**Who it is for**
- Builders of assembly machines and loading cells, who fit the arm into their own machines beside people.
- They want one arm that arrives with a camera and a small gripper and still takes heavier tools.

**Product**
- A six-axis collaborative robot arm with a wrist camera and a two-finger gripper. The control cabinet is not part of it.

**Targets**
- Payload: 12 kg at the face of the tool flange, held without time limit.
- Reach: 1300 mm from the base axis to the wrist centre.
- Speed: 130°/s at the first two joints, 200°/s at the others.
- Works all round its base. The tool turns one full turn each way.
- Repeatability: ±0.1 mm.
- Mass: at most 60 kg with camera and gripper.
- Base within 240 mm wide and 300 mm deep, with its inlet but without the plug.
- Sealing: IP54. No cable outside the arm that could snag.

**Safety**
- Meets ISO 10218-1 and notices contact with a person.
- Holds its pose when power fails. A trapped person can be freed without mains.

**Must fit**
- Bench: four M10 on a 166 mm square, two 8 mm dowels 186 mm apart.
- Cabinet cable: heavy-duty plug, size 6B, at the back. It brings 48 V at 14 A (40 A for one second), 24 V and a field bus.
- Tool face: ISO 9409-1-50-4-M6. Three M8 sockets for the customer's sensors.

**Business**
- 200 a year, in the middle of the market on price.
- We are a machine works that machines and assembles in small batches. Tooling has to pay for itself at 200 a year, and any joint must be exchangeable by one fitter.

The designer's answer:

**What 12 kg at full stretch asks of the shoulder**

The worst case is the arm held out level. With my estimates of the link masses, and levers from the shoulder axis in metres:

9.81 × (12 × 1.43 + 1.2 × 1.52 + 1.3 × 1.40 + 5 × 1.21 + 3.7 × 0.95 + 8.2 × 0.60 + 10.5 × 0.30) = 377 N m.

These are load, gripper with camera, flange, wrist, forearm, elbow and upper arm. The load makes 168 N m of it, so the arm's own mass matters more than the load. At the elbow and the wrist, where the housings' own overhang counts too, I estimate 168 and 35 N m.

**Layout**

The shoulder axis lies 90 mm ahead of the base axis and the upper arm is 600 mm long. The forearm is 610 mm long and set off by 90 mm. Reach is 90 + 600 + √(610² + 90²) = 1307 mm.

| Choice | Taken | Alternative | Why it loses |
|---|---|---|---|
| Wrist | last three axes meet in a point | three parallel axes, offset wrist | position and tool angle must be solved together |
| Forearm | cranked beam on one side of the wrist | fork round the wrist | needs a second hub and bearing, and blocks the side where the wrist drives are plugged in |
| First joint | motor and reducer on one axis | motor beside the reducer, on a belt | 140 + 100 + two 8 mm walls + 69 for box and inlet = 325 mm, over the 300 allowed |
| Reducer | strain wave | planetary with 1 arcmin of play | 1307 mm × 0.00029 rad = 0.38 mm at the wrist centre |
| Wires at the last joint | slip ring | twisted harness | 360° over about 190 mm is 1900° a metre; the wires bear about 1200 |

The forearm's 90 mm offset is needed because the elbow holds two drives. The fourth drive's tail reaches to within 17 mm of the elbow axis. With both axes in one plane it would run into the third drive, which is 90 mm across.

**Three sizes of joint cartridge**

Each joint is one cartridge with reducer, frameless motor, brake, two encoders and driver board. It can be exchanged whole. Lasting torque is motor torque × ratio × efficiency, as long as the reducer's average limit is higher.

| Joints | Lasting torque, N m | Needed, N m | Peak, N m | Motor speed needed / available, rpm |
|---|---|---|---|---|
| J1, J2 | 4.6 × 120 × 0.7 = 386 | 377 at J2 | 617 | 2600 / 2600 |
| J3 | 2.7 × 100 × 0.7 = 189 | 168 | 333 | 3333 / 3350 |
| J4 to J6 | 0.75 × 120 × 0.65 = 58.5 | 35 | 113 | 4000 / 4000 |

One size down fails each time: 189 N m cannot hold the shoulder, nor 58.5 N m the elbow.

The base bearing also carries the arm's tilt. I estimate 420 N m at rest, and 630 N m if the shoulder reached its speed in half a second, a harder start than J4's bearing allows at full load. With rollers on a 99 mm circle that makes 2 × 630 / 0.099 + 0.44 × 540 = 13.0 kN. A third of the 80 × 120 × 16 bearing's static rating is 14.0 kN.

**Holding, stopping and freeing**

A spring brake sits on each motor shaft. At the shoulder it holds 6.5 × 120 = 780 N m, friction aside, against 377. Four push buttons feed the brake coils from a separate 24 V rail, which a key switch joins to the cabinet's battery. Three free J1, J2 and J3, and the fourth frees the whole wrist. Contact is sensed from motor current, which saves six torque sensors.

**Links and covers**

The upper arm is a beam 88 mm deep in the direction of the load, with 8 mm walls. Without its cover its section modulus is about 53,000 mm³, so 377 N m gives 7 MPa. Stiffness matters more. The beam stands beside the forearm's plane and is twisted, so its cover is a casting held by eighteen M5 and closes the section. In the forearm an 11 mm deck keeps the beam closed under the crank cover.

| Pieces | Material | Process | What it asks of the shape |
|---|---|---|---|
| Base, shoulder, upper arm and its cover, elbow, forearm, wrist | aluminium A356 | sand cast, milled, painted | draft, walls of 4 to 8 mm, openings that carry the cores |
| Caps, lids, hatch, crank cover, coloured rings, cable bridges | PA12 | powder sintered; all but the cable bridges painted | walls mostly from 2.5 mm up, no draft |
| Motor housings, ring spacers, shields, bearing housings, tool hub and flange | aluminium 6061 | turned; all but the spacers then drilled or milled | round forms |
| Rotor shafts, output flanges, outer clamps | steel C45 | turned, drilled; shafts also milled | round forms |
| Inner clamps, cup washers | 42CrMo4 | turned, drilled | flat rings |
| Cable tubes | stainless steel | turned, ground, flat milled | bearing and seal tracks on one diameter |
| Heat bridges, camera bracket | aluminium 6061 | milled | open pockets |
| Floor plate | aluminium 5052 | laser cut | flat |
| Cover gaskets | foam | laser cut | flat |
| Driver boards, tool board | FR4 | printed circuits | round, with a hole for the wires |

I expect sand patterns to pay for themselves at 200 a year, and dies and injection moulds not to.

Bought parts include reducers, bearings, motors, brakes, encoders, seals, connectors, slip ring, camera, changer and gripper.

**Wires through the joints**

A tube bonded to the joint's output runs through every hollow rotor shaft and keeps the harness off the spinning steel. At J1 to J5 the harness is tied on one side of the joint and clipped on the other, and it twists in between. J1 twists by 180° over 224 mm, or 800° a metre. The worst is J5, with 170° over 168 mm, or 1010° a metre. Clips are closed at mid-travel.

At J1 to J3 the tube is thinned to a 1 mm wall between its bonded end and its ball bearing. It can then follow the rotor's axis, which eases the load on that bearing.

**Keeping dust and water out**

An X-ring in each driven link runs on the cartridge. Nylon covers sit on foam, and fixed joints on liquid sealant. In the tool face the screw and pin holes are blind and the contacts are potted, so it stays shut without a tool.

**Assembly and service**

1. Drives are built on the bench, from the output back.
2. The first drive goes into the base and is screwed from below. The shoulder is bolted on through its hatch.
3. The second drive, the upper arm, the elbow with two drives, the forearm and the wrist with two drives follow.
4. Finished harnesses are threaded as the links go on. Each joint is turned to its zero marks before its clip is closed.
5. Tool end, covers, camera and gripper come last.

**Check against the brief**

- Payload 12 kg: to be tested. By calculation the shoulder needs 377 of its 386 N m with the load at the flange face, and about 379 with the wrist centre at its full 1307 mm. Links 4% heavier than I estimate would use up that reserve, and J2 would then need a stronger motor. With the load's centre 100 mm further out the shoulder needs 389 N m, so such loads must be lighter or held closer in.
- The gripper's 40 N cannot hold 12 kg by friction. Heavy loads need another tool.
- Reach: met, 1307 mm against 1300.
- Speed: not shown at full load. The motors just reach it at 48 V, so the voltage lost in the cables has to be worked out and the windings matched to it. Lifting full load at full speed takes 377 × 2.27 = 856 W at the joint. The supply gives 672 W continuously, so such a lift may last only a second. At full load and reach the controller must also hold the shoulder to about 3.3 rad/s², an estimate, to spare J4's bearing. A brake falling shut at speed may stop the shoulder harder. That load is still to be worked out, and may call for a weaker brake or a stronger bearing.
- All round the base, full turn of the tool: met, ±180° and ±360°. There are no hard stops; the controller limits travel. It cannot while a brake is released by hand, and a link may then tear its harness. So J1 to J5 still need stops.
- Repeatability: to be tested. One encoder step is 2π × 1307 / 2¹⁸ = 0.03 mm at the wrist centre.
- Mass: about 54 kg by estimate, against 60. The first arm must be weighed.
- Base: met, 206 × 260 mm within 240 × 300.
- IP54: to be tested, the gripper included. Gripper, release buttons, inlet and M8 sockets have no stated rating yet, and must be bought to IP54.
- No cable outside: met except for 3.5 mm of the camera's lead between bracket and camera.
- ISO 10218-1 and contact sensing: to be tested. Motor current feels contact less finely than torque sensors would. A risk assessment must also set the speeds allowed beside people.
- Holding and freeing: holding is met by the brakes. Freeing works by the buttons, provided that the cabinet backs the release rail with a battery. A freed link drops unless someone holds it, and may crush the person under it. So a glued sign of 40 × 15 mm beside each button says "Hold arm up by hand or hoist, then press". The manual must say the same and give the weight, up to 377 / 1.21 = 312 N at the wrist centre. Sign and manual only warn: a link that nobody holds still drops. This stays open until the release lets a link sink only in short steps, which isn't in the model yet. Whether two people can also lift the link off someone at full load is to be tested.
- Bench, inlet, tool face and sockets: met, built to the given patterns. But the cabinet cable must also carry two more 24 V rails and the camera's Ethernet pair, which the buyer has yet to agree to.
- Exchangeable joints: met in layout, but to change J1 or J2 the fitter needs a hoist, for the 43 or about 30 kg of arm beyond it, and for J1 the base must also come off the bench. The time for one fitter is to be tested.
- Price: not costed, nor is the tooling. Both need quotes before release.

design.py (build123d, millimetres) builds the pieces and their assembly, and ends with product, the parts list, where each made piece names the folder of its shop programs. Its other words: bodies: what moves as one, the first standing still; joins: how the copies of a body hold; joints: a tree, each at 0 in the pose drawn; loops: pins that close a linkage; couples: gears, screws, belts and cables; order: each copy with the way it comes from, and how far; show: about six seconds of the product at work; stands: false if it is held, hung or bolted down; mounted: what a wall, door or bench holds; yearly: how many are made in a year; spec: the ratings, loads, sizes and flows of such a product; drives: what moves each axis; tools: tool points with their payload; harnesses: wires and cables with their ends, holds and runs, cut to length. Part 1 of 4:

FILE: design.py
"""Six-axis collaborative arm, 12 kg and 1300 mm, with a wrist camera and a two-finger gripper."""

import math
from bisect import bisect
from collections import defaultdict
from functools import cache
from itertools import accumulate

from build123d import *


# ---- Axes ----
J1_HEIGHT = 190  # top of the pedestal
J2_RISE, J2_AHEAD = 110, 90  # shoulder axis above the pedestal, and ahead of its axis
UPPER_ARM = 600
J4_OFFSET = 90  # forearm axis above the elbow axis
FOREARM = 610
J2_FACE, J3_FACE, J4_FACE, J5_FACE, J6_FACE = 148, 89, 146, 132, 161  # joint seams, along each axis
ARM_RISE, FOREARM_RISE = 38.8, 21.8
J1_CLOCK, J5_CLOCK = 240, 258  # turn of the shoulder's bolt circle, and of the fifth drive in the wrist
SEAM = 0.8  # running gap between two links

# ---- Threads and fits ----
PITCH = {2: 0.4, 2.5: 0.45, 3: 0.5, 4: 0.7, 5: 0.8, 6: 1, 8: 1.25}
TAP_DRILL = {2: 1.6, 2.5: 2.05, 3: 2.5, 4: 3.3, 5: 4.2, 6: 5, 8: 6.8}
CLEAR = {2: 2.4, 2.5: 2.9, 3: 3.4, 4: 4.5, 5: 5.5, 6: 6.6, 8: 9}
HEAD = {2: 3.8, 2.5: 4.5, 3: 5.5, 4: 7, 5: 8.5, 6: 10, 8: 13}  # ISO 4762
KEY = {2: 1.5, 2.5: 2, 3: 2.5, 4: 3, 5: 4, 6: 5, 8: 6}
RUN_OUT, SHORT_RUN_OUT = 3, 1.5  # drilled beyond a blind thread, and where a sealed wall lies behind it
PLAY, SEAT_PLAY = 0.04, 0.1  # taken off a spigot's diameter, and off a drive's in its milled seat
TIGHT, SEAL_TIGHT, LIP_TIGHT = 0.03, 0.15, 0.3  # on the radius: a plastic bush and a seal in their bores, a lip on its track
RING_FIT = 0.01  # a ball bearing's ring is so much tight where it is pressed, and so much loose where it floats
LEAD_IN = 0.5

# ---- Castings and covers ----
WALL, SMALL_WALL, COVER_WALL = 8, 5, 3
COVER_SCREW, COVER_THREAD, COVER_GRIP, COVER_SINK = 3, 7.5, 4, 6.5  # thread, its depth, cover under the head, counterbore
BOSS_D, BOSS_DEPTH = 10, 14
GASKET_T, GASKET_GAP, STOP_D = 1.5, 1, 6  # foam under a nylon cover; a stop round each screw sets its squeeze
DRAFT, DRUM_SWELL, ELBOW_SWELL = 1.5, 2.6, 1.6  # degrees, and mm on the radius; the barrels that lie along the pull swell toward the parting
MARK_W, MARK_L, MARK_DEPTH = 4, 9, 1.5  # zero marks at the seams
DIMPLE_D, DIMPLE_DEPTH = 5, 2.5  # seats of the zeroing pin
BUTTON_D, BUTTON_FINE, BUTTON_THREAD, BUTTON_HOLE, BUTTON_DEPTH = 12, 0.75, 12, 12.2, 18  # 12 mm panel push buttons that release the brakes
BUTTON_HEAD, BUTTON_KEY, BUTTON_RAISE, BUTTON_TRAVEL = (14, 1.5), (9, 2.5), 0.3, 1.5
BUTTON_NUT, BUTTON_PANEL, BUTTON_TAB, TAB_PITCH = (14, 3), 2, (0.5, 2.2, 5), 5
SIGN, SIGN_PLACES = (40, 15, 0.3), {"Base": (-16, 8, 90), "Drum cap": (0, 16, 0), "Elbow cap": (-28.5, 0, 0)}  # warning beside each release button: x, y from the button, and turn

FOOT_W, FOOT_BULGE, FOOT_CORNER, FOOT_R, FOOT_EDGE = 206, 109, 99, 18, 3
FOOT_HOLES, FOOT_HOLE_D, FOOT_SPOT_D, FOOT_SPOT_Z = 166, 11, 20, 9
FOOT_DOWELS, FOOT_DOWEL_D, FOOT_DOWEL_DEPTH = 186, 8, 10
PEDESTAL = [(82.5, J1_HEIGHT + 4), (83.3, 110), (87, 32)]  # radius, height
FOOT_FLARE = [(97, 20), (142, 6)]
PAD_LOW, PAD_TOP, PAD_H, PAD_HOLES, PAD_HOLE_Z = 120, 86, 22, 78, 9  # datum pads at both sides of the foot
BOX_W, BOX_H, BOX_Z, BOX_BACK, BOX_R, BOX_SKIRT, BOX_BLEND = 90, 70, 47, 122, 6, 9, 4  # connector box; its skirt reaches down to the foot
INLET_HOLES, INLET_WINDOW, INLET_FLANGE = (70, 32), (52, 35), (80, 43, 4)  # heavy-duty size 6B bulkhead
INLET_HOOD = (58, 42, 29)
BASE_BUTTON, BOX_WALL = (92, 56), 6  # y, z on the box's far side, and the wall there
LEVER_AT, LEVER_RISE, LEVER_W, LEVER_T, LEVER_HUB, LEVER_GRIP = 22, 25, 8, 1.8, (13, 7), (16, 9)  # the inlet's locking lever, standing open
FLOOR_OPENING, FLOOR_D, FLOOR_RECESS, FLOOR_PCD, FLOOR_T = 138, 162, 5.5, 150, 1.9
EARTH_AT, EARTH_DEPTH, EARTH_LUG = (-58, 15.5), 14, 8  # earth lug inside the foot, between two of the drive's screws

DRUM_D, DRUM_END, DRUM_CAP = 164, -96, 15
NECK_ROWS = [(-82.5, -4, 82.5, -4, 82.5, 2), (-82.5, 30, 82.5, 30, 82.5, 2), (-82.5, 62, 82.5, 62, 82.5, 2), (-104, 115, 80, 115, 80, 2.2),
             (-108, 165, 46, 165, 60, 2.6), (-94, 206, -28, 206, 35, 3.1)]  # front y, z, back y, z, half width, fullness
NECK_TOP, NECK_BLEND = 195.5, 10
HATCH_AT, HATCH_SLOPE, HATCH_NOSE = (-50, 184), 29, -17  # sloping rim of the shoulder hatch
HATCH_SCREWS = [(8, 40), (8, -40), (80, 50), (80, -50), (131, 0)]
DRUM_CAP_PCD, DRUM_BUTTONS = 146, [(0, 0, DRUM_CAP)]

BEAM_W, BEAM_R, BEAM_CROWN = 88, 17, 3
BEAM_INNER, BEAM_LEAN = 182, 7  # inner face at the shoulder axis; it leans in toward the elbow
BEAM_BLEND = 28
ELBOW_D = 128
ARM_RIM, ARM_RIM_LEAN = 264, 6.8
ARM_COVER_TOP = [(-105, 10), (-30, 20), (30, 24.5), (90, 26), (200, 25), (400, 22), (560, 19.5), (690, 13)]  # along the rim, height of the crown
ARM_COVER_CROWN, ARM_COVER_EDGE, ARM_COVER_WALL = 7, 14, 4
ARM_SCREW, ARM_THREAD, ARM_GRIP, ARM_SINK = (5, 16), 12, 6, 9.5  # this cover closes the beam against torsion
ARM_BOSS_D, ARM_BOSS_DEPTH = 13, 17.5
ARM_SCREW_Y, ARM_SCREW_FIRST, ARM_SCREW_PITCH = 32, 79, 117.5
HUB_SCREW_R, ELBOW_SCREW_R = 69, 51
RINGS = {"shoulder": (117, 103), "elbow": (82, 69)}  # outside, inside
RING_DEPTH, RING_PLAY, RING_CORNER = 2.5, 0.2, 1.6  # their grooves are milled with a ball cutter
RIB_PLACES, RIB_T, RIB_H = (140, 256, 373, 490), 5, 16

ELBOW_END, ELBOW_CAP, ELBOW_CAP_INSET = -70, 14, 9
ELBOW_BUTTONS = [(92, 4, ELBOW_CAP), (92, -20, ELBOW_CAP)]  # for the elbow, and for the wrist
TUBE_D, TUBE_BACK, TUBE_EDGE = 101, -52, 10
LOBE_AT, LOBE_R, LOBE_END, LOBE_EDGE, LOBE_BLEND = (66, 8), 53, 42, 16, 20  # the elbow swells from its barrel to the forearm tube
LID_D, LID_OPENING, LID_PCD, LID_H = 76, 54, 65, 7.5

CRANK_TOP, CRANK_COVER_H, CRANK_COVER_END, CRANK_BLEND = 245, 12, -62, 45
SILL_T, SILL_R, CRANK_OPENING, CRANK_RIM_R = 11, 3, 78, 5  # under the crank cover the beam stays a closed box, and runs into a rim round the opening
CRANK_W, CRANK_SCREW_R, CRANK_SCREW_STEP = 64, 44, 51
FOREARM_ROWS = [(-21, 257, -21, 176, 45, 5), (-42, 257, -44, 188, 32.5, 5), (-62, 257, -80, 188, 32, 5), (-77, 257, -150, 190, 32, 5), (-80, 285, -156, 280, 32, 5),
                (-87, 370, -162, 365, 32, 5), (-96, 470, -168, 465, 32, 5), (-136, 535, -175, 535, 32, 5), (-137, 570, -176, 570, 39, 5),
                (-137, 598, -176, 598, 48, 5)]  # inner x, z, outer x, z, half width, fullness
WRIST_D, WRIST_RIM, WRIST_BLEND, WRIST_LID_H, WRIST_LID_PCD = 104, -178, 15, 8, 88
WRIST_ROWS = [(-136, -52, -136, 52, 52, 2), (-100, -52, -70, 52, 52, 2), (-72, -52, 5, 52, 52, 2), (-51, -52, 52, 52, 52, 2), (-51, -72, 52, -5, 52, 2),
              (-50.5, -115, 50.5, -90, 50.5, 2), (-50.5, -147, 50.5, -147, 50.5, 2), (-48.5, -165, 48.5, -165, 48.5, 2)]  # inner x, z, outer x, z, half width, fullness
CAP_LIFT, CAP_SLOPE, CAP_PROUD = 2, 45, 1.4  # sloping rim of the wrist cap, from the wrist centre
CAP_SCREW_OVAL = (56, 42)

# ---- Tool end: heights from the last seam toward the tool ----
TOOL_D, TOOL_LIP_D, TOOL_LIP, TOOL_HUB_WALL = 95, 100, 4, 4
TOOL_ROOM_D, TOOL_SPLIT, TOOL_SPIGOT, TOOL_FLOOR, TOOL_SHOULDER, TOOL_FACE = 70, 31, 3, 47, 53, 59
TOOL_FLAT, TOOL_PCD, TOOL_GRIP = 41, 84, 14
TOOL_DOWEL, TOOL_HUB_SCREW, TOOL_SCREW = (3, 10), (4, 16), (4, 20)
ISO_PILOT, ISO_PCD, ISO_RECESS, ISO_RECESS_DEPTH, ISO_PIN = 63, 50, 31.5, 6, 6  # ISO 9409-1-50-4-M6
ISO_PIN_DEPTH, ISO_THREAD = 6.5, 9.5  # all five holes are blind
SOCKET_PITCH, SOCKET_Z, SOCKET_THREAD, SOCKET_FINE = 16, 41, 8, 0.5
TOOL_LEAD_HOLE = 12
CONTACT_NECK, CONTACT_RIM, CONTACT_GRID, CONTACT_PIN = (16, 12), (20, 16), (2.54, 2.54, 3, 2), 1.5  # potted spring-pin connector between flange and tool
CONTACT_SUNK, CONTACT_RIM_T, CONTACT_NECK_L, CONTACT_GAP = 0.5, 1.5, 2, 1.5  # its pads lie under the floor of the flange's recess
TOOL_BOARD_D, TOOL_BOARD_EDGE, TOOL_BOARD_LIFT = 68, 24, 2
TOOL_BOARD_HOLES = [(-8, 25), (-8, -25)]
CHANGER_D, CHANGER_H, CHANGER_GRIP, CHANGER_PLUG, LATCH_D = 71, 19, 6, (36, 12), 6
CHANGER_SOCKET, CHANGER_WELL, CHANGER_SOCKET_AT = (6.6, 4.6, 3), (10, 8, 2), (0, -9)  # JST GH 4, sunk in its spigot
BRACKET_T, BRACKET_RECESS, TONGUE_W, TONGUE_END = 14, 3, 38, 88
INDEX_D, INDEX_DEPTH, INDEX_ANGLE, INDEX_Z = 3, 2, 15, 66  # index hole in the bracket's rim
O_RING, O_GROOVE = (35, 1.5), (2.1, 1.15)  # one in each face of the bracket shuts its plug room; the groove's width and depth
LEAD_BORE, LEAD_MOUTH, LEAD_Z, LEAD_D, LEAD_SEAL = 6, (7, 35), 64.5, 2.2, (8, 7.5)  # the camera's lead runs in a stepped bore of the tongue, and through a seal in its mouth
CAMERA_SIZE, CAMERA_R, CAMERA_OUT, CAMERA_BACK = (94, 29, 24), 8, 106, 65
HOLDER_HOLES, HOLDER_AT = 24, 78
HOLDER_T, KNUCKLE_D, KNUCKLE_W = 4, 18, 8
COUPLING_H, CHEEK_D, CHEEK_Z, CHEEK_SPAN = 11, 46, 29, 75  # gripper, from its coupling face
GRIPPER_W, GRIPPER_T, GRIPPER_HEAD_D, GRIPPER_L = 54, 34, 64, 135
GRIPPER_PLATE, GRIPPER_SEAM, GRIPPER_SCREW_AT = 4, 0.6, (-5, 77)  # its two cover plates, and the screw in each flank
OUTER_PIVOT, INNER_PIVOT, FINGER_LINK, FINGER_ANGLE = (18, 103), (8.5, 120), 55, 27
LINK_W, LINK_T, TIP_T, PIN_D = 8.6, 20, 10, 4
FINGER_PAD, TIP_L = (10, 20, 30), 42
TOOL_THREAD, TOOL_BOARD_THREAD, SOCKET_DEPTH, SOCKET_SHANK = 7.5, 5.5, 14, 13.5
GLASS_T, LATCH_L, INLET_TAIL = 1.5, 28, 12
BOARD_T = 1.6
PEG_D, PEG_OUT, MOTOR_PEGS, POWER_PEGS = 3, 2.3, 21.7, 12.3  # pegs of the Mega-Fit sockets, and their spans
READER = (6, 9, 2.5)  # encoder read head
RING_T, OUT_RING_T, RING_GAP = 4, 6, 0.5  # encoder rings of motor and output
SET_SCREW, MOTOR_SET_SCREW = (3, 6), (2.5, 5)  # in the output's encoder ring, and in the motor's
BRAKE_HUB_GAP, BRAKE_HUB_L, SPACER_WALL = 0.5, 10, 2  # the brake's hub, and the spacer between it and the encoder ring
PILLAR_ANGLES, MOTOR_LEAD_ANGLE, BRAKE_LEAD_ANGLE = (0, 120, 240), 25, 335
PLUG_ANGLES = {"J1": 138, "J2": 222, "J3": 90, "J4": 300, "J5": 166, "J6": 194, "J7": 302}  # a driver's sockets: power in and out, motor, brake, signals in and out, release button
BOLTS = 12  # two of the flange's holes, the keepers, hold the drive together
CLAMP_BOLTS, ROLLER_LAND = 16, 6  # a clamped roller bearing: screws of its outer clamp, and height of its shoulders
OUTER_NIP, INNER_NIP = 0.15, 0.12  # its seats are so much shorter than its rings, which come up to 0.1 and 0.075 under their width
ROLLER_D, ROLLER_GAP, ROLLER_EDGE = 6.1, 0.25, 0.8  # of that bearing
POST_ANGLE, DOWEL_ANGLE = 15, 195
DOWEL_OUT, PILOT_LEAD = 4, 2  # a dowel stands so far out of its seat; a link's pilot meets so much before its dowel
DOWEL_TIGHT = 0.02  # a hole that an m6 pin is pressed into is reamed so much under
DOWEL_PLAY, HUB_DOWEL_PLAY = 0.03, 0.1  # beside a close pilot: play of a pin in a reamed hole, and in the drilled or milled hole of a large hub
DIAMOND_LAND, DIAMOND_FLANK = 0.25, 30  # a diamond pin's two lands, as a share of its diameter, and the angle of the flanks beside them
CUP_BOLTS, SHIM, RIM_H = 8, 0.2, 4  # screws of a flexspline, friction shim, centring rim
FLOAT, END_PLAY, COLLAR_T = 0.3, 0.05, 2  # end play of a rotor's rear and front bearing, and the collar behind its magnets
SNAP_T, SNAP_W, SNAP_GAP, SNAP_GROOVE, SNAP_DEPTH, SNAP_EDGE = 1.5, 2.3, 10, 1.6, 0.6, 1.8  # flat snap ring SB and its groove
SEAL_CORD, SEAL_GLAND, SEAL_GROOVE, SEAL_LAND = 2.62, 2.3, 3.2, 2  # X-ring AS568: cord, track to groove floor, groove's width, land before it
TUBE_WALL, TUBE_STEP, TUBE_FLAT, TUBE_MOUTH, BUSH_L = 2, 0.5, 0.5, 1, 3  # cable tube: encoder ring's shoulder and flat, rounded mouth, bush
TUBE_CONE = 15  # degrees; it leads the seal's lip up on to the tube
WAIST_WALL, WAIST_FLANK, WAIST_LAND, TUBE_BOND = 1, 30, 2, 14  # the tube's waist: wall, degrees of its flanks, land before the ball bearing, bonded end
RISER, BRIDGE_T, BRIDGE_W, BRIDGE_ARM, TONGUE_T, TIE_SEAT = 12, 3, 6.6, 5.5, 2.5, 10  # cable bridge behind a driver board
SINK_W, SINK_SCREW, SINK_SCREW_X, SINK_GRIP, SINK_GROOVE = 30, (3, 30), 10.5, 24, 2  # heat bridge; the groove clears the motor socket's pins
SINK_GAP, SWITCH_H = 2.5, 1  # the heat bridge stands off the board, and squeezes its pads by a quarter on the transistors
GAP_PAD, NARROW_PAD = (20, 6, 2), (20, 4, 2)  # the narrow one lies where an encoder ring reaches over the transistors
SLIP_RING, SLIP_STUB = (13, 24), (8, 8)  # capsule and its rotor


class Drive:
    """Sizes of one joint drive. z = 0 lies between motor housing and reducer, and the output looks up."""

    keepers, clamped, tongue = (1, 6), False, TIE_SEAT

    def __init__(self, **sizes):
        vars(self).update(sizes)
        self.drum_z = self.input_z - self.rotor_screw[1] + 4
        self.stack_z = self.stack_top - self.stack
        self.wall_z = self.stack_z - self.overhang - 2
        self.back_z = self.wall_z - self.bearing[2] - 1.5
        self.board_z = self.back_z - self.pillar
        self.shaft_end = self.board_z + READER[2] + RING_GAP
        self.out_ring_z = self.board_z - BOARD_T - READER[2] - RING_GAP
        self.brake_hub_z = self.back_z - BRAKE_HUB_GAP
        self.bridge_z = self.board_z - BOARD_T - RISER
        self.tongue_end = self.bridge_z - BRIDGE_T - self.tongue
        self.tube_d, self.steady_z = self.steady[0], self.input_z - self.steady[2]
        self.tube_bore, self.ring_seat = self.tube_d - 2 * TUBE_WALL, self.tube_d - 2 * TUBE_STEP
        self.spigot_top = self.out_z + self.disc_t + self.spigot_h
        self.link_hole = self.dowel[0] + (HUB_DOWEL_PLAY if self.sunk else DOWEL_PLAY)  # the driven link slips over the output flange's pin
        self.tube_end, self.tube_top = self.out_ring_z - OUT_RING_T - 0.5, self.spigot_top - BUSH_L
        self.lift = self.collar_t - self.sunk  # of z = 0 above the seam
        self.hub_z = self.lift + self.out_z + self.disc_t  # floor of the driven link's recess, from the seam
        self.head_room = self.lift + self.flange_t + self.screw[0] + 1
        self.track_d, self.seal_z = (self.od, SEAM + SEAL_LAND) if self.sunk else (self.body, self.head_room + SEAL_LAND)
        self.room_d, self.land_d, self.seal_d = self.od + 1, self.track_d + 1, self.track_d + 2 * SEAL_GLAND
        self.reader_r, self.chain_r = self.ring_d / 2 - READER[0] / 2, self.plug_r + 2


class CupDrive(Drive):
    """A drive whose reducer is a bare cup set, built in with a crossed roller bearing."""

    def __init__(self, **sizes):
        vars(self).update(sizes)
        self.teeth_d = 2.54 * self.size
        self.spline_top, self.cup_z = self.shield_t + self.spline_t, self.shield_t + self.cup_l
        self.front_z = self.input_z + 4.5
        self.washer_z = self.cup_z - self.boss_t - self.washer_t
        super().__init__(od=self.spline_d + 5, body=self.stator_d, flange_t=self.roller_z + self.outer_t, out_z=self.cup_z + self.inner_t + 2 * SHIM,
                         pilot_d=self.bore, pilot_z=self.cup_z - 3)


class HeavyDrive(CupDrive):
    """Its roller bearing bears the whole arm's tilt, 695 N m at a third of its static rating. The rings are clamped, and cover
    the bolt circle, so that this drive is screwed in from behind."""

    keepers, clamped = (1, 7), True


LARGE = HeavyDrive(name="Large", size=40, ratio=120, rated=294, average=451, peak=617, efficiency=0.7, motor=4.6,
                   spline_d=135, spline_t=17, pcd=120, cup_l=45.6, cup_wall=1.2, boss_d=64, boss_t=8.5, bore=32, cup_pcd=50, in_d=50, in_pcd=41, input_z=-9.5,
                   shield_t=4, front=(50, 65, 7), roller=(80, 120), roller_pcd=99, roller_z=55, outer_t=16, inner_t=22, washer_t=4, out_pcd=88, clamp_t=6, clamp_pcd=129,
                   screw=(6, 60), keeper=(6, 35), cup_screw=(8, 30), out_screw=(8, 20), rotor_screw=(4, 30), clamp_screw=(4, 16), dowel=(6, 12),
                   seat_grip=15, keeper_grip=3, case_thread=16, cup_thread=14, clamp_thread=11.5,
                   collar_t=9.5, sunk=41, case_d=108, seat_depth=17, disc_t=10, spigot_d=64, spigot_h=6, hub_wall=12, post_r=44,
                   stator_d=100, stack=30, stack_top=-11.5, overhang=6, rim=2.5, gap_d=75, rotor_bore=62, slots=24,
                   bearing=(30, 42, 7), shaft_bore=23, steady=(20, 27, 4), tube_seal=(26, 4), brake_d=80, brake_l=22, brake_pcd=71, brake_screw=(4, 25), brake_grip=18,
                   pillar_r=44.5, pillar=30, lead_hole=8, ring_d=42, board_d=106, plug_r=36, switch_row=9.4, groove_w=12.7, bundle=6.5)
MEDIUM = CupDrive(name="Medium", size=32, ratio=100, rated=137, average=216, peak=333, efficiency=0.7, motor=2.7,
                  spline_d=110, spline_t=14, pcd=100, cup_l=37.8, cup_wall=1, boss_d=52, boss_t=6.8, bore=26, cup_pcd=40, in_d=40, in_pcd=33.5, input_z=-10,
                  shield_t=3.5, front=(40, 52, 7), roller_pcd=80, roller_z=47, outer_t=15, inner_t=21, washer_t=3, out_pcd=71,
                  screw=(5, 80), keeper=(5, 70), cup_screw=(6, 40), out_screw=(6, 16), rotor_screw=(3, 30), dowel=(5, 10),
                  collar_t=8.5, sunk=29, case_d=90, seat_depth=17, disc_t=8, spigot_d=52, spigot_h=5, hub_wall=9.5, post_r=35.5,
                  stator_d=85, stack=26, stack_top=-12, overhang=5.5, rim=2.2, gap_d=63, rotor_bore=51, slots=18,
                  bearing=(25, 37, 7), shaft_bore=21, steady=(20, 27, 4), tube_seal=(26, 4), brake_d=68, brake_l=22, brake_pcd=60, brake_screw=(3, 25), brake_grip=18.5,
                  pillar_r=38, pillar=30, lead_hole=7, ring_d=38, board_d=88, plug_r=30, switch_row=9, groove_w=10, bundle=6.5)
SMALL = Drive(name="Small", size=20, ratio=120, rated=52, average=64, peak=113, efficiency=0.65, motor=0.75,
              od=90, flange_t=7, pcd=84, body=74, depth=25.5, out_z=20, input_z=-31.5, bore=21, shaft=26, out_d=62, out_pcd=50, in_d=40, in_pcd=33, pilot_d=31, pilot_z=17,
              screw=(3, 16), keeper=(3, 10), out_screw=(4, 20), rotor_screw=(3, 16), dowel=(3, 10),
              collar_t=4, sunk=0, case_d=78, seat_depth=14, disc_t=4, spigot_d=34, spigot_h=4, hub_wall=8, post_r=32,
              stator_d=70, stack=10, stack_top=-33.5, overhang=5, rim=2, gap_d=51, rotor_bore=40, slots=18,
              bearing=(25, 32, 4), shaft_bore=20, steady=(17, 23, 4), brake_d=56, brake_l=17, brake_pcd=49, brake_screw=(2.5, 20), brake_grip=14.5,
              pillar_r=31.5, pillar=25, lead_hole=5, ring_d=36, board_d=76, plug_r=25.5, switch_row=5.6, bundle=5.5, tongue=35)
CASE_PIN, OUTPUT_PIN = (SMALL.dowel[0], SMALL.collar_t + 2 * DOWEL_OUT), SMALL.dowel  # diamond pins, with their heads in a closed reducer's case and output
CLIP_W, CLIP_T, POSTS = 7, 0.8, {"J1": 20, "J2": 20, "J3": 20, "J4": 30, "J5": 8}  # P-clips of the harnesses, and their posts

# ---- Faces, each in its link's own frame, z outward ----
UP = (Align.CENTER, Align.CENTER, Align.MIN)
DOWN = (Align.CENTER, Align.CENTER, Align.MAX)
J1_SEAT = Plane((0, 0, J1_HEIGHT), (0, -1, 0), (0, 0, 1))
UNDERSIDE = Plane((0, 0, 0), (1, 0, 0), (0, 0, -1))
EARTH_FACE = UNDERSIDE.offset(-EARTH_DEPTH)
INLET_FACE = Plane((0, BOX_BACK, BOX_Z), (-1, 0, 0), (0, 1, 0))
BASE_BUTTON_FACE = Plane((-BOX_W / 2, *BASE_BUTTON), (0, 0, 1), (-1, 0, 0))
J1_HUB = Plane(Rot(0, 0, J1_CLOCK))
J2_SEAT = Plane((J2_FACE, -J2_AHEAD, J2_RISE), (0, 0, 1), (1, 0, 0))
DRUM_MOUTH = Plane((DRUM_END, -J2_AHEAD, J2_RISE), (0, 1, 0), (-1, 0, 0))
HATCH = Plane(Pos(0, *HATCH_AT) * Rot(-HATCH_SLOPE, 0, 0) * Rot(0, 0, 90))
J2_HUB = Plane((J2_FACE, 0, 0), (0, 0, 1), (1, 0, 0))
J3_HUB = Plane((J3_FACE, 0, UPPER_ARM), (0, 0, -1), (1, 0, 0))
ARM_MOUTH = Plane(Pos(ARM_RIM, 0, 0) * Rot(0, -ARM_RIM_LEAN, 0) * Plane((0, 0, 0), (0, 0, 1), (1, 0, 0)).location)
COVER_SPAN = UPPER_ARM / math.cos(math.radians(ARM_RIM_LEAN))
J3_SEAT = Plane((J3_FACE, 0, 0), (0, -1, 0), (1, 0, 0))
ELBOW_MOUTH = Plane((ELBOW_END, 0, 0), (0, 1, 0), (-1, 0, 0))
J4_SEAT = Plane((0, J4_OFFSET, J4_FACE), (1, 0, 0), (0, 0, 1))
LID_FACE = Plane((0, J4_OFFSET, TUBE_BACK), (1, 0, 0), (0, 0, -1))
J4_HUB = Plane((0, 0, J4_FACE), (-1, 0, 0), (0, 0, 1))
CRANK_MOUTH = Plane((0, 0, CRANK_TOP), (1, 0, 0), (0, 0, 1))
J5_HUB = Plane((-J5_FACE, 0, FOREARM), (0, 0, -1), (-1, 0, 0))
WRIST_MOUTH = Plane((WRIST_RIM, 0, FOREARM), (0, 0, -1), (-1, 0, 0))
J5_SEAT = Plane((-J5_FACE, 0, 0), (0, 0, -1), (-1, 0, 0))
J5_DRIVE = Plane(J5_SEAT.location * Rot(0, 0, J5_CLOCK))
J6_SEAT = Plane((0, 0, -J6_FACE), (-1, 0, 0), (0, 0, -1))
J6_HUB = Plane((0, 0, -J6_FACE), (1, 0, 0), (0, 0, -1))
CAP_MOUTH = Plane(Rot(0, CAP_SLOPE, 0) * Pos(0, 0, CAP_LIFT))


def polar(r, angle):
    return r * math.cos(math.radians(angle)), r * math.sin(math.radians(angle))


def circle_of(pcd, count, start=0):
    return [polar(pcd / 2, start + 360 * k / count) for k in range(count)]


def corners_of(w, h):
    return [(sx * w / 2, sy * h / 2) for sx, sy in ((1, 1), (-1, 1), (-1, -1), (1, -1))]


def seat_holes(s):
    return [p for k, p in enumerate(circle_of(s.pcd, BOLTS)) if k not in s.keepers]


def keeper_holes(s):
    return [circle_of(s.pcd, BOLTS)[k] for k in s.keepers]


def cup_holes(s):
    return circle_of(s.cup_pcd, CUP_BOLTS)


def clamp_holes(s):
    return circle_of(s.clamp_pcd, CLAMP_BOLTS)


def pillar_holes(s):
    return [polar(s.pillar_r, a) for a in PILLAR_ANGLES]


def brake_holes(s):
    return circle_of(s.brake_pcd, 3, 60)


def sink_holes(s):
    return [(side * SINK_SCREW_X, s.pillar_r) for side in (1, -1)]


def seat_dowel(s):
    return polar(s.pcd / 2, DOWEL_ANGLE)


def link_dowel(s):
    return polar(s.out_pcd / 2, DOWEL_ANGLE)


FLOOR_SCREWS = circle_of(FLOOR_PCD, 6)
DRUM_CAP_SCREWS = circle_of(DRUM_CAP_PCD, 6, 30)
ELBOW_CAP_SCREWS = [polar(ELBOW_D / 2 - ELBOW_CAP_INSET, a) for a in (80, 147, 213, 280)]
LOBE_SCREWS = [(LOBE_AT[0] + x, y - LOBE_AT[1]) for x, y in (polar(LOBE_R - ELBOW_CAP_INSET, a) for a in (-45, 45))]
LID_SCREWS = circle_of(LID_PCD, 4, 45)
WRIST_LID_SCREWS = circle_of(WRIST_LID_PCD, 4, 45)
CRANK_SCREWS = [polar(CRANK_SCREW_R, k * CRANK_SCREW_STEP) for k in range(-2, 3)]
CAP_SCREWS = [(x * CAP_SCREW_OVAL[0], y * CAP_SCREW_OVAL[1]) for x, y in circle_of(2, 8)]
ARM_SIDE_SCREWS = [(ARM_SCREW_FIRST + k * ARM_SCREW_PITCH, side * ARM_SCREW_Y) for side in (1, -1) for k in range(5)]
ARM_HUB_SCREWS = [polar(HUB_SCREW_R, a) for a in range(60, 360, 60)]
ARM_ELBOW_SCREWS = [(COVER_SPAN + x, y) for x, y in (polar(ELBOW_SCREW_R, a) for a in (-100, 0, 100))]
ARM_SCREWS = ARM_HUB_SCREWS + ARM_SIDE_SCREWS + ARM_ELBOW_SCREWS
TOOL_SCREWS = circle_of(TOOL_PCD, 4, 45)
TOOL_DOWEL_AT = polar(TOOL_PCD / 2, 180)
ISO_SCREWS = circle_of(ISO_PCD, 4, 45)
ISO_PIN_AT = polar(ISO_PCD / 2, 0)
HOLDER_SCREWS = [(side * HOLDER_HOLES / 2, HOLDER_AT) for side in (1, -1)]
SOCKET_FACES = [Plane((TOOL_FLAT, k * SOCKET_PITCH, SOCKET_Z), (0, 1, 0), (1, 0, 0)) for k in (-1, 0, 1)]
PAD_FACES = [Plane((x, y, PAD_HOLE_Z), z_dir=(x, 0, 0)) for x, y in corners_of(FOOT_W, PAD_HOLES)]


def on_barrel(face, d, angle, along):
    """A plane that touches the barrel of diameter d about a face's axis."""
    return Plane(face.location * Rot(0, 0, angle) * Pos(d / 2, 0, along) * Rot(0, 90, 0))


# At a joint's zero two dimples face each other across its seam
SHOULDER_DIMPLES = [on_barrel(J2_SEAT, DRUM_D, a, -6) for a in (135, 315)]
ARM_DIMPLES = [on_barrel(J2_HUB, DRUM_D, 315, 10), on_barrel(J3_HUB, ELBOW_D, 90, 10)]
ELBOW_DIMPLES = [on_barrel(J3_SEAT, ELBOW_D, 180, -6), on_barrel(J4_SEAT, TUBE_D, 90, -6)]
FOREARM_DIMPLES = [on_barrel(J4_HUB, TUBE_D, 270, 7), on_barrel(J5_HUB, WRIST_D, 185, 7)]
WRIST_DIMPLES = [on_barrel(J5_SEAT, WRIST_D, 5, -8), on_barrel(J6_SEAT, TUBE_D, 0, -12)]
TOOL_DIMPLES = [on_barrel(Plane.XY, TOOL_D, 180, 19)]


# ---- Shared features ----
def broken(points):
    """Corners (r, z); a third number chamfers that corner."""
    out = []
    for before, p, after in zip(points[-1:] + points[:-1], points, points[1:] + points[:1]):
        if len(p) == 2:
            out.append(p)
        else:
            out += [tuple(p[i] + (q[i] - p[i]) * p[2] / math.dist(p[:2], q[:2]) for i in (0, 1)) for q in (before, after)]
    return out


def half_section(points):
    """The sketch of a round piece, to be revolved about Z."""
    return Face(Wire.make_polygon([(r, 0, z) for r, z in broken(points)]))


def tapped(face, points, d, depth, run_out=RUN_OUT):
    with Locations(face), Locations(*points):
        Cylinder(d / 2, depth, align=DOWN, mode=Mode.SUBTRACT)
        Cylinder(TAP_DRILL[d] / 2, depth + run_out, align=DOWN, mode=Mode.SUBTRACT)


def drilled(face, points, d, depth):
    with Locations(face), Locations(*points):
        Cylinder(d / 2, depth, align=DOWN, mode=Mode.SUBTRACT)


def level(z):
    return Plane.XY.offset(z)


def flowing(rows, plane, wall=0.0, count=24):
    """A smooth body. Each row spans it from one point of the plane to another, with a half width and a fullness (2 is an ellipse); full sides get draft."""
    for _ in range(4):
        cuts = [tuple(u + (v - u) * t for u, v in zip(a, b)) for a, b in zip(rows, rows[1:]) for t in (0.25, 0.75)]
        rows = [rows[0], *cuts[1:-1], rows[-1]]
    run = [0, *accumulate(math.dist(a[:5], b[:5]) for a, b in zip(rows, rows[1:]))]
    sections = []
    for k in range(count):
        s = run[-1] * k / (count - 1)
        i = min(bisect(run, s), len(rows) - 1)
        u0, v0, u1, v1, half, n = (p + (q - p) * (s - run[i - 1]) / (run[i] - run[i - 1]) for p, q in zip(rows[i - 1], rows[i]))
        a, b = plane.from_local_coords((u0, v0)), plane.from_local_coords((u1, v1))
        across, side = (b - a).normalized() * ((b - a).length / 2 - wall), plane.z_dir * (half - wall)
        points = [(a + b) / 2 + (across * x * (1 - 0.01 * (n - 2) * abs(y)) + side * y) / (abs(x) ** n + abs(y) ** n) ** (1 / n) for x, y in circle_of(2, 24)]
        ways = [(points[(j + 1) % 24] - points[j - 1]) / 2 for j in range(0, 25, 6)]
        sections.append(Wire([Edge.make_spline((points * 2)[6 * q:6 * q + 7], ways[q:q + 2], parameters=list(range(7)), scale=False) for q in range(4)]))
    return Solid.make_loft(sections)


def recess_steps(s, grow=0):
    """Corners of the room that a drive and its screw heads take in the driven link."""
    r, step = s.room_d / 2 + grow, s.land_d / 2 + grow
    return [(r, s.hub_z + grow)] if s.sunk else [(r, s.head_room + grow), (step, s.head_room + grow, LEAD_IN), (step, s.hub_z + grow)]


def hub_recess(s, wall):
    """What is bored out of a driven link: room for the drive, and the pilot bore."""
    return [(s.room_d / 2 + LEAD_IN, SEAM), (s.room_d / 2, SEAM + LEAD_IN), *recess_steps(s), (s.spigot_d / 2, s.hub_z, LEAD_IN), (s.spigot_d / 2, s.hub_z + wall)]


def cut_seal_groove(face, s):
    drilled(face.offset(s.seal_z + SEAL_GROOVE), [(0, 0)], s.seal_d, SEAL_GROOVE)


def cut_hub(face, s):
    """Machines a link where it is bolted to a drive's output."""
    back = face.offset(s.hub_z + s.hub_wall)
    revolve(face * half_section([(0, SEAM), *hub_recess(s, s.hub_wall), (0, s.hub_z + s.hub_wall)]), Axis(face.origin, face.z_dir), mode=Mode.SUBTRACT)
    cut_seal_groove(face, s)
    drilled(back, circle_of(s.out_pcd, BOLTS), CLEAR[s.out_screw[0]], s.hub_wall)
    drilled(back, [link_dowel(s)], s.link_hole, s.hub_wall)
    drilled(back, [polar(s.post_r, POST_ANGLE)], 3, s.hub_wall)


def heads_r(s):
    return (s.out_pcd + HEAD[s.out_screw[0]]) / 2


def keep_hub(face, s, wall, stock):
    """Keeps a core out of the wall round a drive's output."""
    r, top = s.room_d / 2 + wall, s.hub_z + s.hub_wall
    side = top - 4 if s.sunk else s.hub_z + s.land_d / 2 + wall * math.sqrt(2) - r  # a cone over the step of a closed reducer
    pad = [(heads_r(s), top), (heads_r(s) - stock, top + stock)] if stock else []
    outline = [(0, -5), (r, -5), (r, side), (max(s.post_r + 4, heads_r(s) + 2), top), *pad, (0, top + stock)]
    revolve(face * half_section(outline), Axis(face.origin, face.z_dir), mode=Mode.SUBTRACT)


def cut_seat(face, s):
    """Machines a housing where a drive slides in; those with a cup set seat on the floor of a counterbore."""
    r, seat = s.case_d / 2, face.offset(-s.sunk)
    if s.sunk:
        drilled(face, [(0, 0)], s.room_d, s.sunk)
    revolve(seat * half_section([(0, 0), (r + LEAD_IN, 0), (r, -LEAD_IN), (r, -s.seat_depth - 3), (0, -s.seat_depth - 3)]), Axis(face.origin, face.z_dir), mode=Mode.SUBTRACT)
    if s.clamped:
        drilled(seat, seat_holes(s), CLEAR[s.screw[0]], s.seat_grip)
        drilled(seat.offset(-s.seat_grip), [(0, 0)], back_face_d(s), s.screw[0])
    else:
        tapped(seat, seat_holes(s), s.screw[0], seat_thread(s))
    drilled(seat, [seat_dowel(s)], s.dowel[0], DOWEL_OUT + 1)


def back_face_d(s):
    return s.pcd + HEAD[s.screw[0]] + 2


def seat_thread(s):
    return s.screw[1] - s.flange_t - s.collar_t + 2


def keep_seat(face, s, outer, stock):
    """Keeps a core out of the ring that carries a drive; the ring tapers into the wall."""
    r, mouth, under = s.case_d / 2 - stock, s.room_d / 2 - stock, -s.sunk - s.seat_depth
    inside = [(r, stock - s.sunk), (mouth, stock - s.sunk), (mouth, 10)] if s.sunk else [(r, 10)]
    outline = [*inside, (outer, 10), (outer, under - (outer - s.case_d / 2) / (4 if s.sunk else 2)), (r, under + stock / 2)]
    revolve(face * half_section(outline), Axis(face.origin, face.z_dir), mode=Mode.SUBTRACT)


def keep_bosses(face, points, toward, reach=12, depth=BOSS_DEPTH, draft=0, d=BOSS_D):
    """Keeps a core out of the screw bosses under a rim; each is tied to the wall."""
    for p in points:
        x, y = toward(p)
        with BuildSketch(face.offset(4)) as boss:
            with Locations(Pos(*p) * Rot(0, 0, math.degrees(math.atan2(y, x))) * Pos(reach / 2, 0)):
                SlotCenterToCenter(reach, d + draft)
        extrude(boss.sketch, -depth - 4, taper=draft, mode=Mode.SUBTRACT)


def outward(p):
    return p


def to_hatch_wall(p):
    return max(p[0] - 55, 0), p[1]


ARM_BOSSES = [(ARM_HUB_SCREWS, outward), (ARM_SIDE_SCREWS, lambda p: (0, p[1])), (ARM_ELBOW_SCREWS, lambda p: (p[0] - COVER_SPAN, p[1]))]


def barrel(face, r, swell, length, past):
    """A barrel from the parting out to its face, with draft."""
    revolve(face * half_section([(0, -length), (r + swell, -length), (r - swell * past / length, past), (0, past)]), Axis(face.origin, face.z_dir))


def cut_dimples(faces):
    for face in faces:
        drilled(face.offset(1), [(0, 0)], DIMPLE_D, DIMPLE_DEPTH + 1)


def zero_mark(face):
    with BuildSketch(face.offset(1)) as mark:
        SlotOverall(2 * MARK_L, MARK_W)
    extrude(mark.sketch, -MARK_DEPTH - 1, taper=10, mode=Mode.SUBTRACT)


# ---- Outer bodies and cored rooms of the castings; stock is left on the faces that are machined ----
@cache
def base_skin(stock=0):
    with BuildPart() as skin:
        with BuildSketch(Plane.YZ):
            with BuildLine():
                column = ThreePointArc(*PEDESTAL)
                flare = Line(*FOOT_FLARE)
                Spline(column @ 1, flare @ 0, tangents=(column % 1, flare % 0))
                Polyline(flare @ 1, (FOOT_FLARE[1][0], -stock), (0, -stock), (0, PEDESTAL[0][1]), column @ 0)
            make_face()
        revolve(axis=Axis.Z)
        with BuildSketch(Plane.YZ) as pads:
            Polygon((-PAD_LOW / 2, 4), (PAD_LOW / 2, 4), (PAD_TOP / 2, PAD_H), (-PAD_TOP / 2, PAD_H), align=None)
            fillet(pads.vertices().group_by(Axis.Y)[-1], 8)
            offset(amount=FOOT_W / 2 * math.tan(math.radians(DRAFT)), kind=Kind.INTERSECTION)
        extrude(amount=FOOT_BULGE, both=True, taper=DRAFT)
        with BuildSketch(level(-stock)) as foot:
            with BuildLine():
                for side in (1, -1):
                    ThreePointArc((-FOOT_W / 2, side * FOOT_CORNER), (0, side * FOOT_BULGE), (FOOT_W / 2, side * FOOT_CORNER))
                    Line((side * FOOT_W / 2, -FOOT_CORNER), (side * FOOT_W / 2, FOOT_CORNER))
            make_face()
            fillet(foot.vertices(), FOOT_R)
        extrude(amount=J1_HEIGHT + 2 * stock, mode=Mode.INTERSECT)
        rim = foot.sketch_local.wire()
        fillet([e for e in skin.edges() if all(p.Z > 1 and rim.distance_to((p.X, p.Y, 0)) < 0.01 for p in e.positions((0, 0.5, 1)))], FOOT_EDGE)
        with BuildSketch(INLET_FACE.offset(stock)) as box:
            lean, low = BOX_W / 2 * math.tan(math.radians(DRAFT)), -BOX_H / 2 - BOX_SKIRT
            Polygon((BOX_W / 2, BOX_H / 2), (0, BOX_H / 2 + lean), (-BOX_W / 2, BOX_H / 2), (-BOX_W / 2, low), (0, low - lean), (BOX_W / 2, low), align=None)
            fillet([v for v in box.vertices() if abs(v.X) > 1], BOX_R)
        extrude(amount=-BOX_BACK / 2)
        fillet(skin.edges(Select.NEW), BOX_BLEND)
        zero_mark(on_barrel(J1_SEAT, 2 * PEDESTAL[0][0], 90, 0))
    return skin.part


@cache
def base_room(stock=0):
    ledge = FLOOR_RECESS + BOSS_DEPTH
    with BuildPart() as room:
        wall = [(r - WALL, z) for r, z in PEDESTAL]
        revolve(half_section([(0, wall[0][1]), *wall, (FLOOR_OPENING / 2, ledge), (FLOOR_OPENING / 2, -4), (0, -4)]), Axis.Z)
        keep_seat(J1_SEAT, LARGE, PEDESTAL[0][0], stock)
        keep_bosses(EARTH_FACE.offset(-4), [EARTH_AT], outward, 20, EARTH_LUG - 4)
        with BuildSketch(INLET_FACE.offset(4)):
            RectangleRounded(*INLET_WINDOW, 4)
        extrude(amount=-BOX_BACK / 2)
        with BuildSketch(INLET_FACE.offset(-BOSS_DEPTH)):
            with Locations((0, 2)):
                RectangleRounded(BOX_W - 2 * BOX_WALL, BOX_H - 3 * WALL, BOX_R)
        extrude(amount=-BOX_BACK / 2)
    return room.part


@cache
def shoulder_skin(stock=0):
    with BuildPart() as skin:
        add(flowing(NECK_ROWS, Plane.YZ, count=16))
        barrel(J2_SEAT, DRUM_D / 2, DRUM_SWELL, J2_FACE, stock)
        barrel(Plane(DRUM_MOUTH.origin, J2_SEAT.x_dir, DRUM_MOUTH.z_dir), DRUM_D / 2, DRUM_SWELL, -DRUM_END, stock)
        fillet(skin.faces().filter_by(GeomType.CONE).edges().filter_by(GeomType.BSPLINE), NECK_BLEND)
        split(bisect_by=level(NECK_TOP), keep=Keep.BOTTOM)
        split(bisect_by=level(SEAM - stock))
        split(bisect_by=HATCH.offset(stock), keep=Keep.BOTTOM)
        zero_mark(on_barrel(J1_HUB, 2 * PEDESTAL[0][0], 120, 0))
    return skin.part

@cache
def shoulder_room(stock=0):
    with BuildPart() as room:
        add(flowing(NECK_ROWS, Plane.YZ, WALL, 16))
        split(bisect_by=level(NECK_TOP - WALL - 3), keep=Keep.BOTTOM)
        split(bisect_by=HATCH.offset(3), keep=Keep.BOTTOM)
        with Locations(J2_SEAT.offset(4)):
            Cylinder(DRUM_D / 2 - WALL, J2_FACE - DRUM_END + 8, align=DOWN)
        keep_hub(J1_HUB, LARGE, WALL - 0.5, stock)
        keep_seat(J2_SEAT, LARGE, DRUM_D / 2, stock)
        keep_bosses(HATCH, HATCH_SCREWS, to_hatch_wall, 26)
        keep_bosses(DRUM_MOUTH, DRUM_CAP_SCREWS, outward)
    return room.part


def arm_body(wall):
    """Two hubs and the leaning beam between them, before the rim and the joint faces are cut."""
    half, far = BEAM_W / 2 - wall, ARM_RIM + 100
    with BuildPart() as body:
        with BuildSketch(Plane(Pos(BEAM_INNER, 0, 0) * Rot(0, -BEAM_LEAN, 0))) as beam:
            with BuildLine():
                crown = ThreePointArc((wall + BEAM_CROWN, -half), (wall, 0), (wall + BEAM_CROWN, half))
                Polyline(crown @ 1, (120, half), (120, -half), crown @ 0)
            make_face()
            fillet(beam.vertices(), BEAM_R - wall / 2)
        extrude(amount=UPPER_ARM)
        for z, d in ((0, DRUM_D), (UPPER_ARM, ELBOW_D)):
            with Locations(Plane((0, 0, z), (0, 0, z - 1), (1, 0, 0))):
                Cylinder(d / 2 - wall, far, align=UP)
            fillet([e for e in body.edges() if all(abs(math.hypot((e @ t).Y, (e @ t).Z - z) - d / 2 + wall) < 0.01 and 1 < (e @ t).X < far - 1 for t in (0, 0.5, 1))], BEAM_BLEND + wall)
    return body.part


def trim_arm(stock):
    split(bisect_by=ARM_MOUTH.offset(stock), keep=Keep.BOTTOM)
    for face in (J2_HUB, J3_HUB):
        drilled(face.offset(SEAM - stock), [(0, 0)], DRUM_D + 20, J2_FACE + 10)


@cache
def arm_skin(stock=0):
    with BuildPart() as skin:
        add(arm_body(0))
        trim_arm(stock)
    return skin.part


@cache
def arm_room(stock=0):
    with BuildPart() as room:
        add(arm_body(WALL))
        trim_arm(3)
        keep_hub(J2_HUB, LARGE, WALL - 0.5, stock)
        keep_hub(J3_HUB, MEDIUM, WALL + 4.5, stock)
        for points, toward in ARM_BOSSES:
            keep_bosses(ARM_MOUTH, points, toward, depth=ARM_BOSS_DEPTH, d=ARM_BOSS_D)
        with Locations(Pos(BEAM_INNER, 0, 0) * Rot(0, -BEAM_LEAN, 0)), Locations(*[(0, 0, z) for z in RIB_PLACES]):
            Box(2 * (WALL + RIB_H), BEAM_W, RIB_T, mode=Mode.SUBTRACT)
    return room.part


def elbow_outline(inset=0):
    """The elbow seen along its axis: the barrel, and the lobe that carries the forearm tube."""
    toward = math.degrees(math.atan2(-LOBE_AT[1], LOBE_AT[0]))
    flank = math.degrees(math.acos((ELBOW_D / 2 - LOBE_R) / math.hypot(*LOBE_AT)))
    with BuildSketch() as plan:
        with BuildLine():
            hub = CenterArc((0, 0), ELBOW_D / 2 - inset, toward + flank, 360 - 2 * flank)
            lobe = CenterArc((LOBE_AT[0], -LOBE_AT[1]), LOBE_R - inset, toward - flank, 2 * flank)
            Line(hub @ 1, lobe @ 0)
            Line(lobe @ 1, hub @ 0)
        make_face()
    return plan.sketch


def elbow_body(wall, past):
    rises, r = ((past, ELBOW_SWELL * past / ELBOW_END), (ELBOW_END, ELBOW_SWELL), (ELBOW_END - LOBE_END + wall, 0)), TUBE_D / 2 - wall
    with BuildPart() as lobe:
        loft([ELBOW_MOUTH.offset(along) * elbow_outline(wall - rise) for along, rise in rises], ruled=True)
        fillet(lobe.edges().group_by(Axis.X)[-1], LOBE_EDGE - wall)
    with BuildPart() as body:
        add(lobe.part)
        with Locations(J4_SEAT.offset(past)):
            Cylinder(r, 2 * J4_FACE, align=DOWN, rotation=(0, 0, 90))
        fillet([e for e in body.edges() if all(abs(math.hypot((e @ t).X, (e @ t).Y - J4_OFFSET) - r) < 0.01 and abs((e @ t).Z) < TUBE_D for t in (0, 0.5, 1))], LOBE_BLEND)
        split(bisect_by=level(TUBE_BACK + 1 + wall))
        fillet([e for e in body.faces().sort_by(Axis.Z)[0].edges() if e.center().Y > J4_OFFSET + r / 2], TUBE_EDGE - wall)
        add(lobe.part)
        barrel(Plane(J3_SEAT.origin, -J3_SEAT.x_dir, J3_SEAT.z_dir), ELBOW_D / 2 - wall, ELBOW_SWELL, J3_FACE, past)
    return body.part


@cache
def elbow_skin(stock=0):
    with BuildPart() as skin:
        add(elbow_body(0, stock))
        with Locations(LID_FACE.offset(stock)):
            Cylinder(LID_D / 2, 6, align=DOWN)
    return skin.part


@cache
def elbow_room(stock=0):
    with BuildPart() as room:
        add(elbow_body(WALL - 1, 4))
        keep_seat(J3_SEAT, MEDIUM, ELBOW_D / 2, stock)
        keep_seat(J4_SEAT, SMALL, TUBE_D / 2, stock)
        keep_bosses(ELBOW_MOUTH, ELBOW_CAP_SCREWS, outward)
        keep_bosses(ELBOW_MOUTH, LOBE_SCREWS, lambda p: (p[0] - LOBE_AT[0], p[1] + LOBE_AT[1]))
        keep_bosses(LID_FACE, LID_SCREWS, outward)
        with Locations(LID_FACE.offset(4)):
            Cylinder(LID_OPENING / 2, BOSS_DEPTH, align=DOWN)
    return room.part


def crank_outline(inset=0):
    """Plan of the forearm's crank under its cover."""
    with BuildSketch() as plan:
        Circle(TUBE_D / 2 - inset)
        Rectangle(-CRANK_COVER_END, CRANK_W - 2 * inset, align=(Align.MAX, Align.CENTER))
        fillet(plan.vertices().filter_by(lambda v: abs(v.Y) > 1).group_by(Axis.X)[-1], CRANK_BLEND + inset)
        split(bisect_by=Plane.YZ.offset(CRANK_COVER_END + GASKET_GAP + 1.5 * inset))
    return plan.sketch


@cache
def forearm_skin(stock=0):
    with BuildPart() as skin:
        add(flowing(FOREARM_ROWS, Plane.XZ, count=44))
        with Locations(J4_HUB.offset(SEAM - stock)):
            Cylinder(TUBE_D / 2, CRANK_TOP - J4_FACE + 45, align=UP, rotation=(0, 0, 180))
        with BuildSketch(Plane.XZ), Locations((CRANK_COVER_END + stock, CRANK_TOP + stock)):
            RectangleRounded(2 * TUBE_D, TUBE_D, SILL_R, align=Align.MIN)
        extrude(amount=TUBE_D, both=True, mode=Mode.SUBTRACT)
        with Locations(J5_HUB.offset(-2 * WRIST_BLEND)):
            Cylinder(WRIST_D / 2, -WRIST_RIM - J5_FACE + 4 * WRIST_BLEND, align=UP, rotation=(0, 0, 180))
        fillet(skin.edges(Select.NEW), WRIST_BLEND)
        split(bisect_by=WRIST_MOUTH.offset(stock), keep=Keep.BOTTOM)
        drilled(J5_HUB.offset(SEAM - stock), [(0, 0)], WRIST_D + 2 * WRIST_BLEND, 3 * WRIST_BLEND)
        zero_mark(on_barrel(J4_HUB, TUBE_D, 90, 5))
    return skin.part


@cache
def forearm_room(stock=0):
    wall, r, mouth, rim = SMALL_WALL + 1, TUBE_D / 2 - SMALL_WALL, CRANK_OPENING / 2, CRANK_TOP - BOSS_DEPTH
    under_sill = [(x - 2, CRANK_TOP - SILL_T + wall, *rest) for x, _, *rest in FOREARM_ROWS[:4]]
    with BuildPart() as room:
        add(flowing(under_sill + FOREARM_ROWS[4:], Plane.XZ, wall, 44))
        with BuildSketch(Plane.XZ) as tube:
            Polygon((0, J4_FACE), (0, CRANK_TOP + 4), (-mouth, CRANK_TOP + 4), (-mouth, rim), (-r, rim - r + mouth), (-r, J4_FACE), align=None)
            fillet(tube.vertices().filter_by_position(Axis.Y, J4_FACE + 1, CRANK_TOP), CRANK_RIM_R)
        revolve(axis=Axis.Z)
        with Locations(J5_HUB.offset(SMALL.head_room + SMALL_WALL)):
            Cylinder(WRIST_D / 2 - SMALL_WALL, -WRIST_RIM - J5_FACE - SMALL.head_room - 1, align=UP, rotation=(0, 0, 180))
        keep_hub(J4_HUB, SMALL, SMALL_WALL, stock)
        keep_hub(J5_HUB, SMALL, SMALL_WALL, stock)
        keep_bosses(WRIST_MOUTH, WRIST_LID_SCREWS, outward)
    return room.part


@cache
def wrist_skin(stock=0):
    with BuildPart() as skin:
        add(flowing(WRIST_ROWS, Plane.XZ, count=32))
        for face in (J5_SEAT, J6_SEAT, CAP_MOUTH):
            split(bisect_by=face.offset(stock), keep=Keep.BOTTOM)
        zero_mark(on_barrel(J5_SEAT, WRIST_D, 340, -16))
    return skin.part


@cache
def wrist_room(stock=0):
    with BuildPart() as room:
        add(flowing(WRIST_ROWS, Plane.XZ, SMALL_WALL, 32))
        split(bisect_by=CAP_MOUTH.offset(3), keep=Keep.BOTTOM)
        keep_seat(J5_SEAT, SMALL, WRIST_D / 2, stock)
        keep_seat(J6_SEAT, SMALL, TUBE_D / 2, stock)
        keep_bosses(CAP_MOUTH, CAP_SCREWS, outward, 24, 12.5)
    return room.part


def arm_outline(inset=0):
    """Plan of the upper arm at its rim."""
    with BuildSketch() as plan:
        Circle(DRUM_D / 2 - inset)
        with Locations(Pos(COVER_SPAN, 0) * Rot(0, 0, 180)):
            Circle(ELBOW_D / 2 - inset)
        Rectangle(COVER_SPAN, BEAM_W - 2 * inset, align=(Align.MIN, Align.CENTER))
        fillet(plan.vertices().filter_by(lambda v: abs(v.Y) > 1), BEAM_BLEND + inset)
    return plan.sketch


@cache
def crown():
    """All that lies under the crowned top of the upper arm's cover."""
    half, top = DRUM_D / 2 + 8, ARM_COVER_TOP[0][1]
    with BuildPart() as slab:
        with BuildLine(Plane.XZ):
            Spline(*ARM_COVER_TOP)
        with BuildSketch(Plane.YZ.offset(ARM_COVER_TOP[0][0])):
            with BuildLine():
                arc = ThreePointArc((-half, top - ARM_COVER_CROWN), (0, top), (half, top - ARM_COVER_CROWN))
                Polyline(arc @ 1, (half, top - 50), (-half, top - 50), arc @ 0)
            make_face()
        sweep()
    return slab.part


@cache
def arm_cover_body(wall=0, below=0):
    """The lid of the upper arm; with a wall, the room under it."""
    with BuildPart() as body:
        add(Pos(0, 0, -wall) * crown())
        extrude(Pos(0, 0, -20) * arm_outline(wall - 20 * math.tan(math.radians(DRAFT))), 60, taper=DRAFT, mode=Mode.INTERSECT)
        fillet(body.faces().sort_by(SortBy.AREA)[-2:].sort_by(Axis.Z)[-1].edges(), ARM_COVER_EDGE - wall)
        split(bisect_by=level(-below))
    return body.part


def ring_band(which, top, bottom, grow=0):
    """A band round one hub of the upper arm's cover, between two depths under its crown."""
    outside, inside = RINGS[which]
    with BuildPart() as band:
        with BuildSketch():
            with Locations((COVER_SPAN if which == "elbow" else 0, 0)):
                Circle(outside / 2 + grow)
                Circle(inside / 2 - grow, mode=Mode.SUBTRACT)
        extrude(amount=40)
        add(Pos(0, 0, -top) * crown(), mode=Mode.INTERSECT)
        add(Pos(0, 0, -bottom) * crown(), mode=Mode.SUBTRACT)
    return band.part


@cache
def arm_cover_room():
    with BuildPart() as room:
        add(arm_cover_body(ARM_COVER_WALL, 3))
        for points, toward in ARM_BOSSES:
            keep_bosses(UNDERSIDE, [(x, -y) for x, y in points], toward, depth=30, draft=2, d=ARM_BOSS_D)
        for which in RINGS:
            add(ring_band(which, 0, ARM_COVER_WALL + RING_DEPTH, 2), mode=Mode.SUBTRACT)
    return room.part


# ---- Castings ----
def make_base():
    with BuildPart() as base:
        add(base_skin())
        add(base_room(), mode=Mode.SUBTRACT)
        cut_seat(J1_SEAT, LARGE)
        drilled(UNDERSIDE, [(0, 0)], FLOOR_D, FLOOR_RECESS)
        tapped(UNDERSIDE.offset(-FLOOR_RECESS), FLOOR_SCREWS, COVER_SCREW, COVER_THREAD)
        drilled(UNDERSIDE, circle_of(FOOT_DOWELS, 2), FOOT_DOWEL_D, FOOT_DOWEL_DEPTH)
        drilled(UNDERSIDE, corners_of(FOOT_HOLES, FOOT_HOLES), FOOT_HOLE_D, PAD_H)
        drilled(level(PAD_H), corners_of(FOOT_HOLES, FOOT_HOLES), FOOT_SPOT_D, PAD_H - FOOT_SPOT_Z)
        tapped(INLET_FACE, corners_of(*INLET_HOLES), 4, COVER_THREAD)
        drilled(EARTH_FACE, [EARTH_AT], 4, EARTH_LUG)
        drilled(BASE_BUTTON_FACE, [(0, 0)], BUTTON_HOLE, BOX_WALL)
        for face in PAD_FACES:
            tapped(face, [(0, 0)], 6, COVER_THREAD)
    return base.part


def make_shoulder():
    with BuildPart() as shoulder:
        add(shoulder_skin())
        add(shoulder_room(), mode=Mode.SUBTRACT)
        cut_hub(J1_HUB, LARGE)
        cut_seat(J2_SEAT, LARGE)
        tapped(HATCH, HATCH_SCREWS, COVER_SCREW, COVER_THREAD)
        tapped(DRUM_MOUTH, DRUM_CAP_SCREWS, COVER_SCREW, COVER_THREAD)
        cut_dimples(SHOULDER_DIMPLES)
    return shoulder.part


def make_upper_arm():
    with BuildPart() as arm:
        add(arm_skin())
        add(arm_room(), mode=Mode.SUBTRACT)
        cut_hub(J2_HUB, LARGE)
        cut_hub(J3_HUB, MEDIUM)
        tapped(ARM_MOUTH, ARM_SCREWS, ARM_SCREW[0], ARM_THREAD)
        cut_dimples(ARM_DIMPLES)
    return arm.part


def make_elbow():
    with BuildPart() as elbow:
        add(elbow_skin())
        add(elbow_room(), mode=Mode.SUBTRACT)
        cut_seat(J3_SEAT, MEDIUM)
        cut_seat(J4_SEAT, SMALL)
        tapped(ELBOW_MOUTH, ELBOW_CAP_SCREWS + LOBE_SCREWS, COVER_SCREW, COVER_THREAD)
        drilled(LID_FACE.offset(LID_H), [(0, 0)], LID_D + 1, LID_H)
        tapped(LID_FACE, LID_SCREWS, COVER_SCREW, COVER_THREAD)
        cut_dimples(ELBOW_DIMPLES)
    return elbow.part


def make_forearm():
    with BuildPart() as forearm:
        add(forearm_skin())
        add(forearm_room(), mode=Mode.SUBTRACT)
        cut_hub(J4_HUB, SMALL)
        cut_hub(J5_HUB, SMALL)
        tapped(CRANK_MOUTH, CRANK_SCREWS, COVER_SCREW, COVER_THREAD)
        tapped(WRIST_MOUTH, WRIST_LID_SCREWS, COVER_SCREW, COVER_THREAD)
        cut_dimples(FOREARM_DIMPLES)
    return forearm.part


def make_wrist():
    with BuildPart() as wrist:
        add(wrist_skin())
        add(wrist_room(), mode=Mode.SUBTRACT)
        cut_seat(J5_DRIVE, SMALL)
        cut_seat(J6_SEAT, SMALL)
        tapped(CAP_MOUTH, CAP_SCREWS, COVER_SCREW, COVER_THREAD)
        cut_dimples(WRIST_DIMPLES)
    return wrist.part


# ---- Covers; each stands on z = 0, the rim of its casting ----
def sink_screws(points, d=COVER_SCREW, grip=COVER_GRIP, sink=COVER_SINK):
    drilled(level(100), points, sink, 100 - grip)
    drilled(level(grip), points, CLEAR[d], grip)
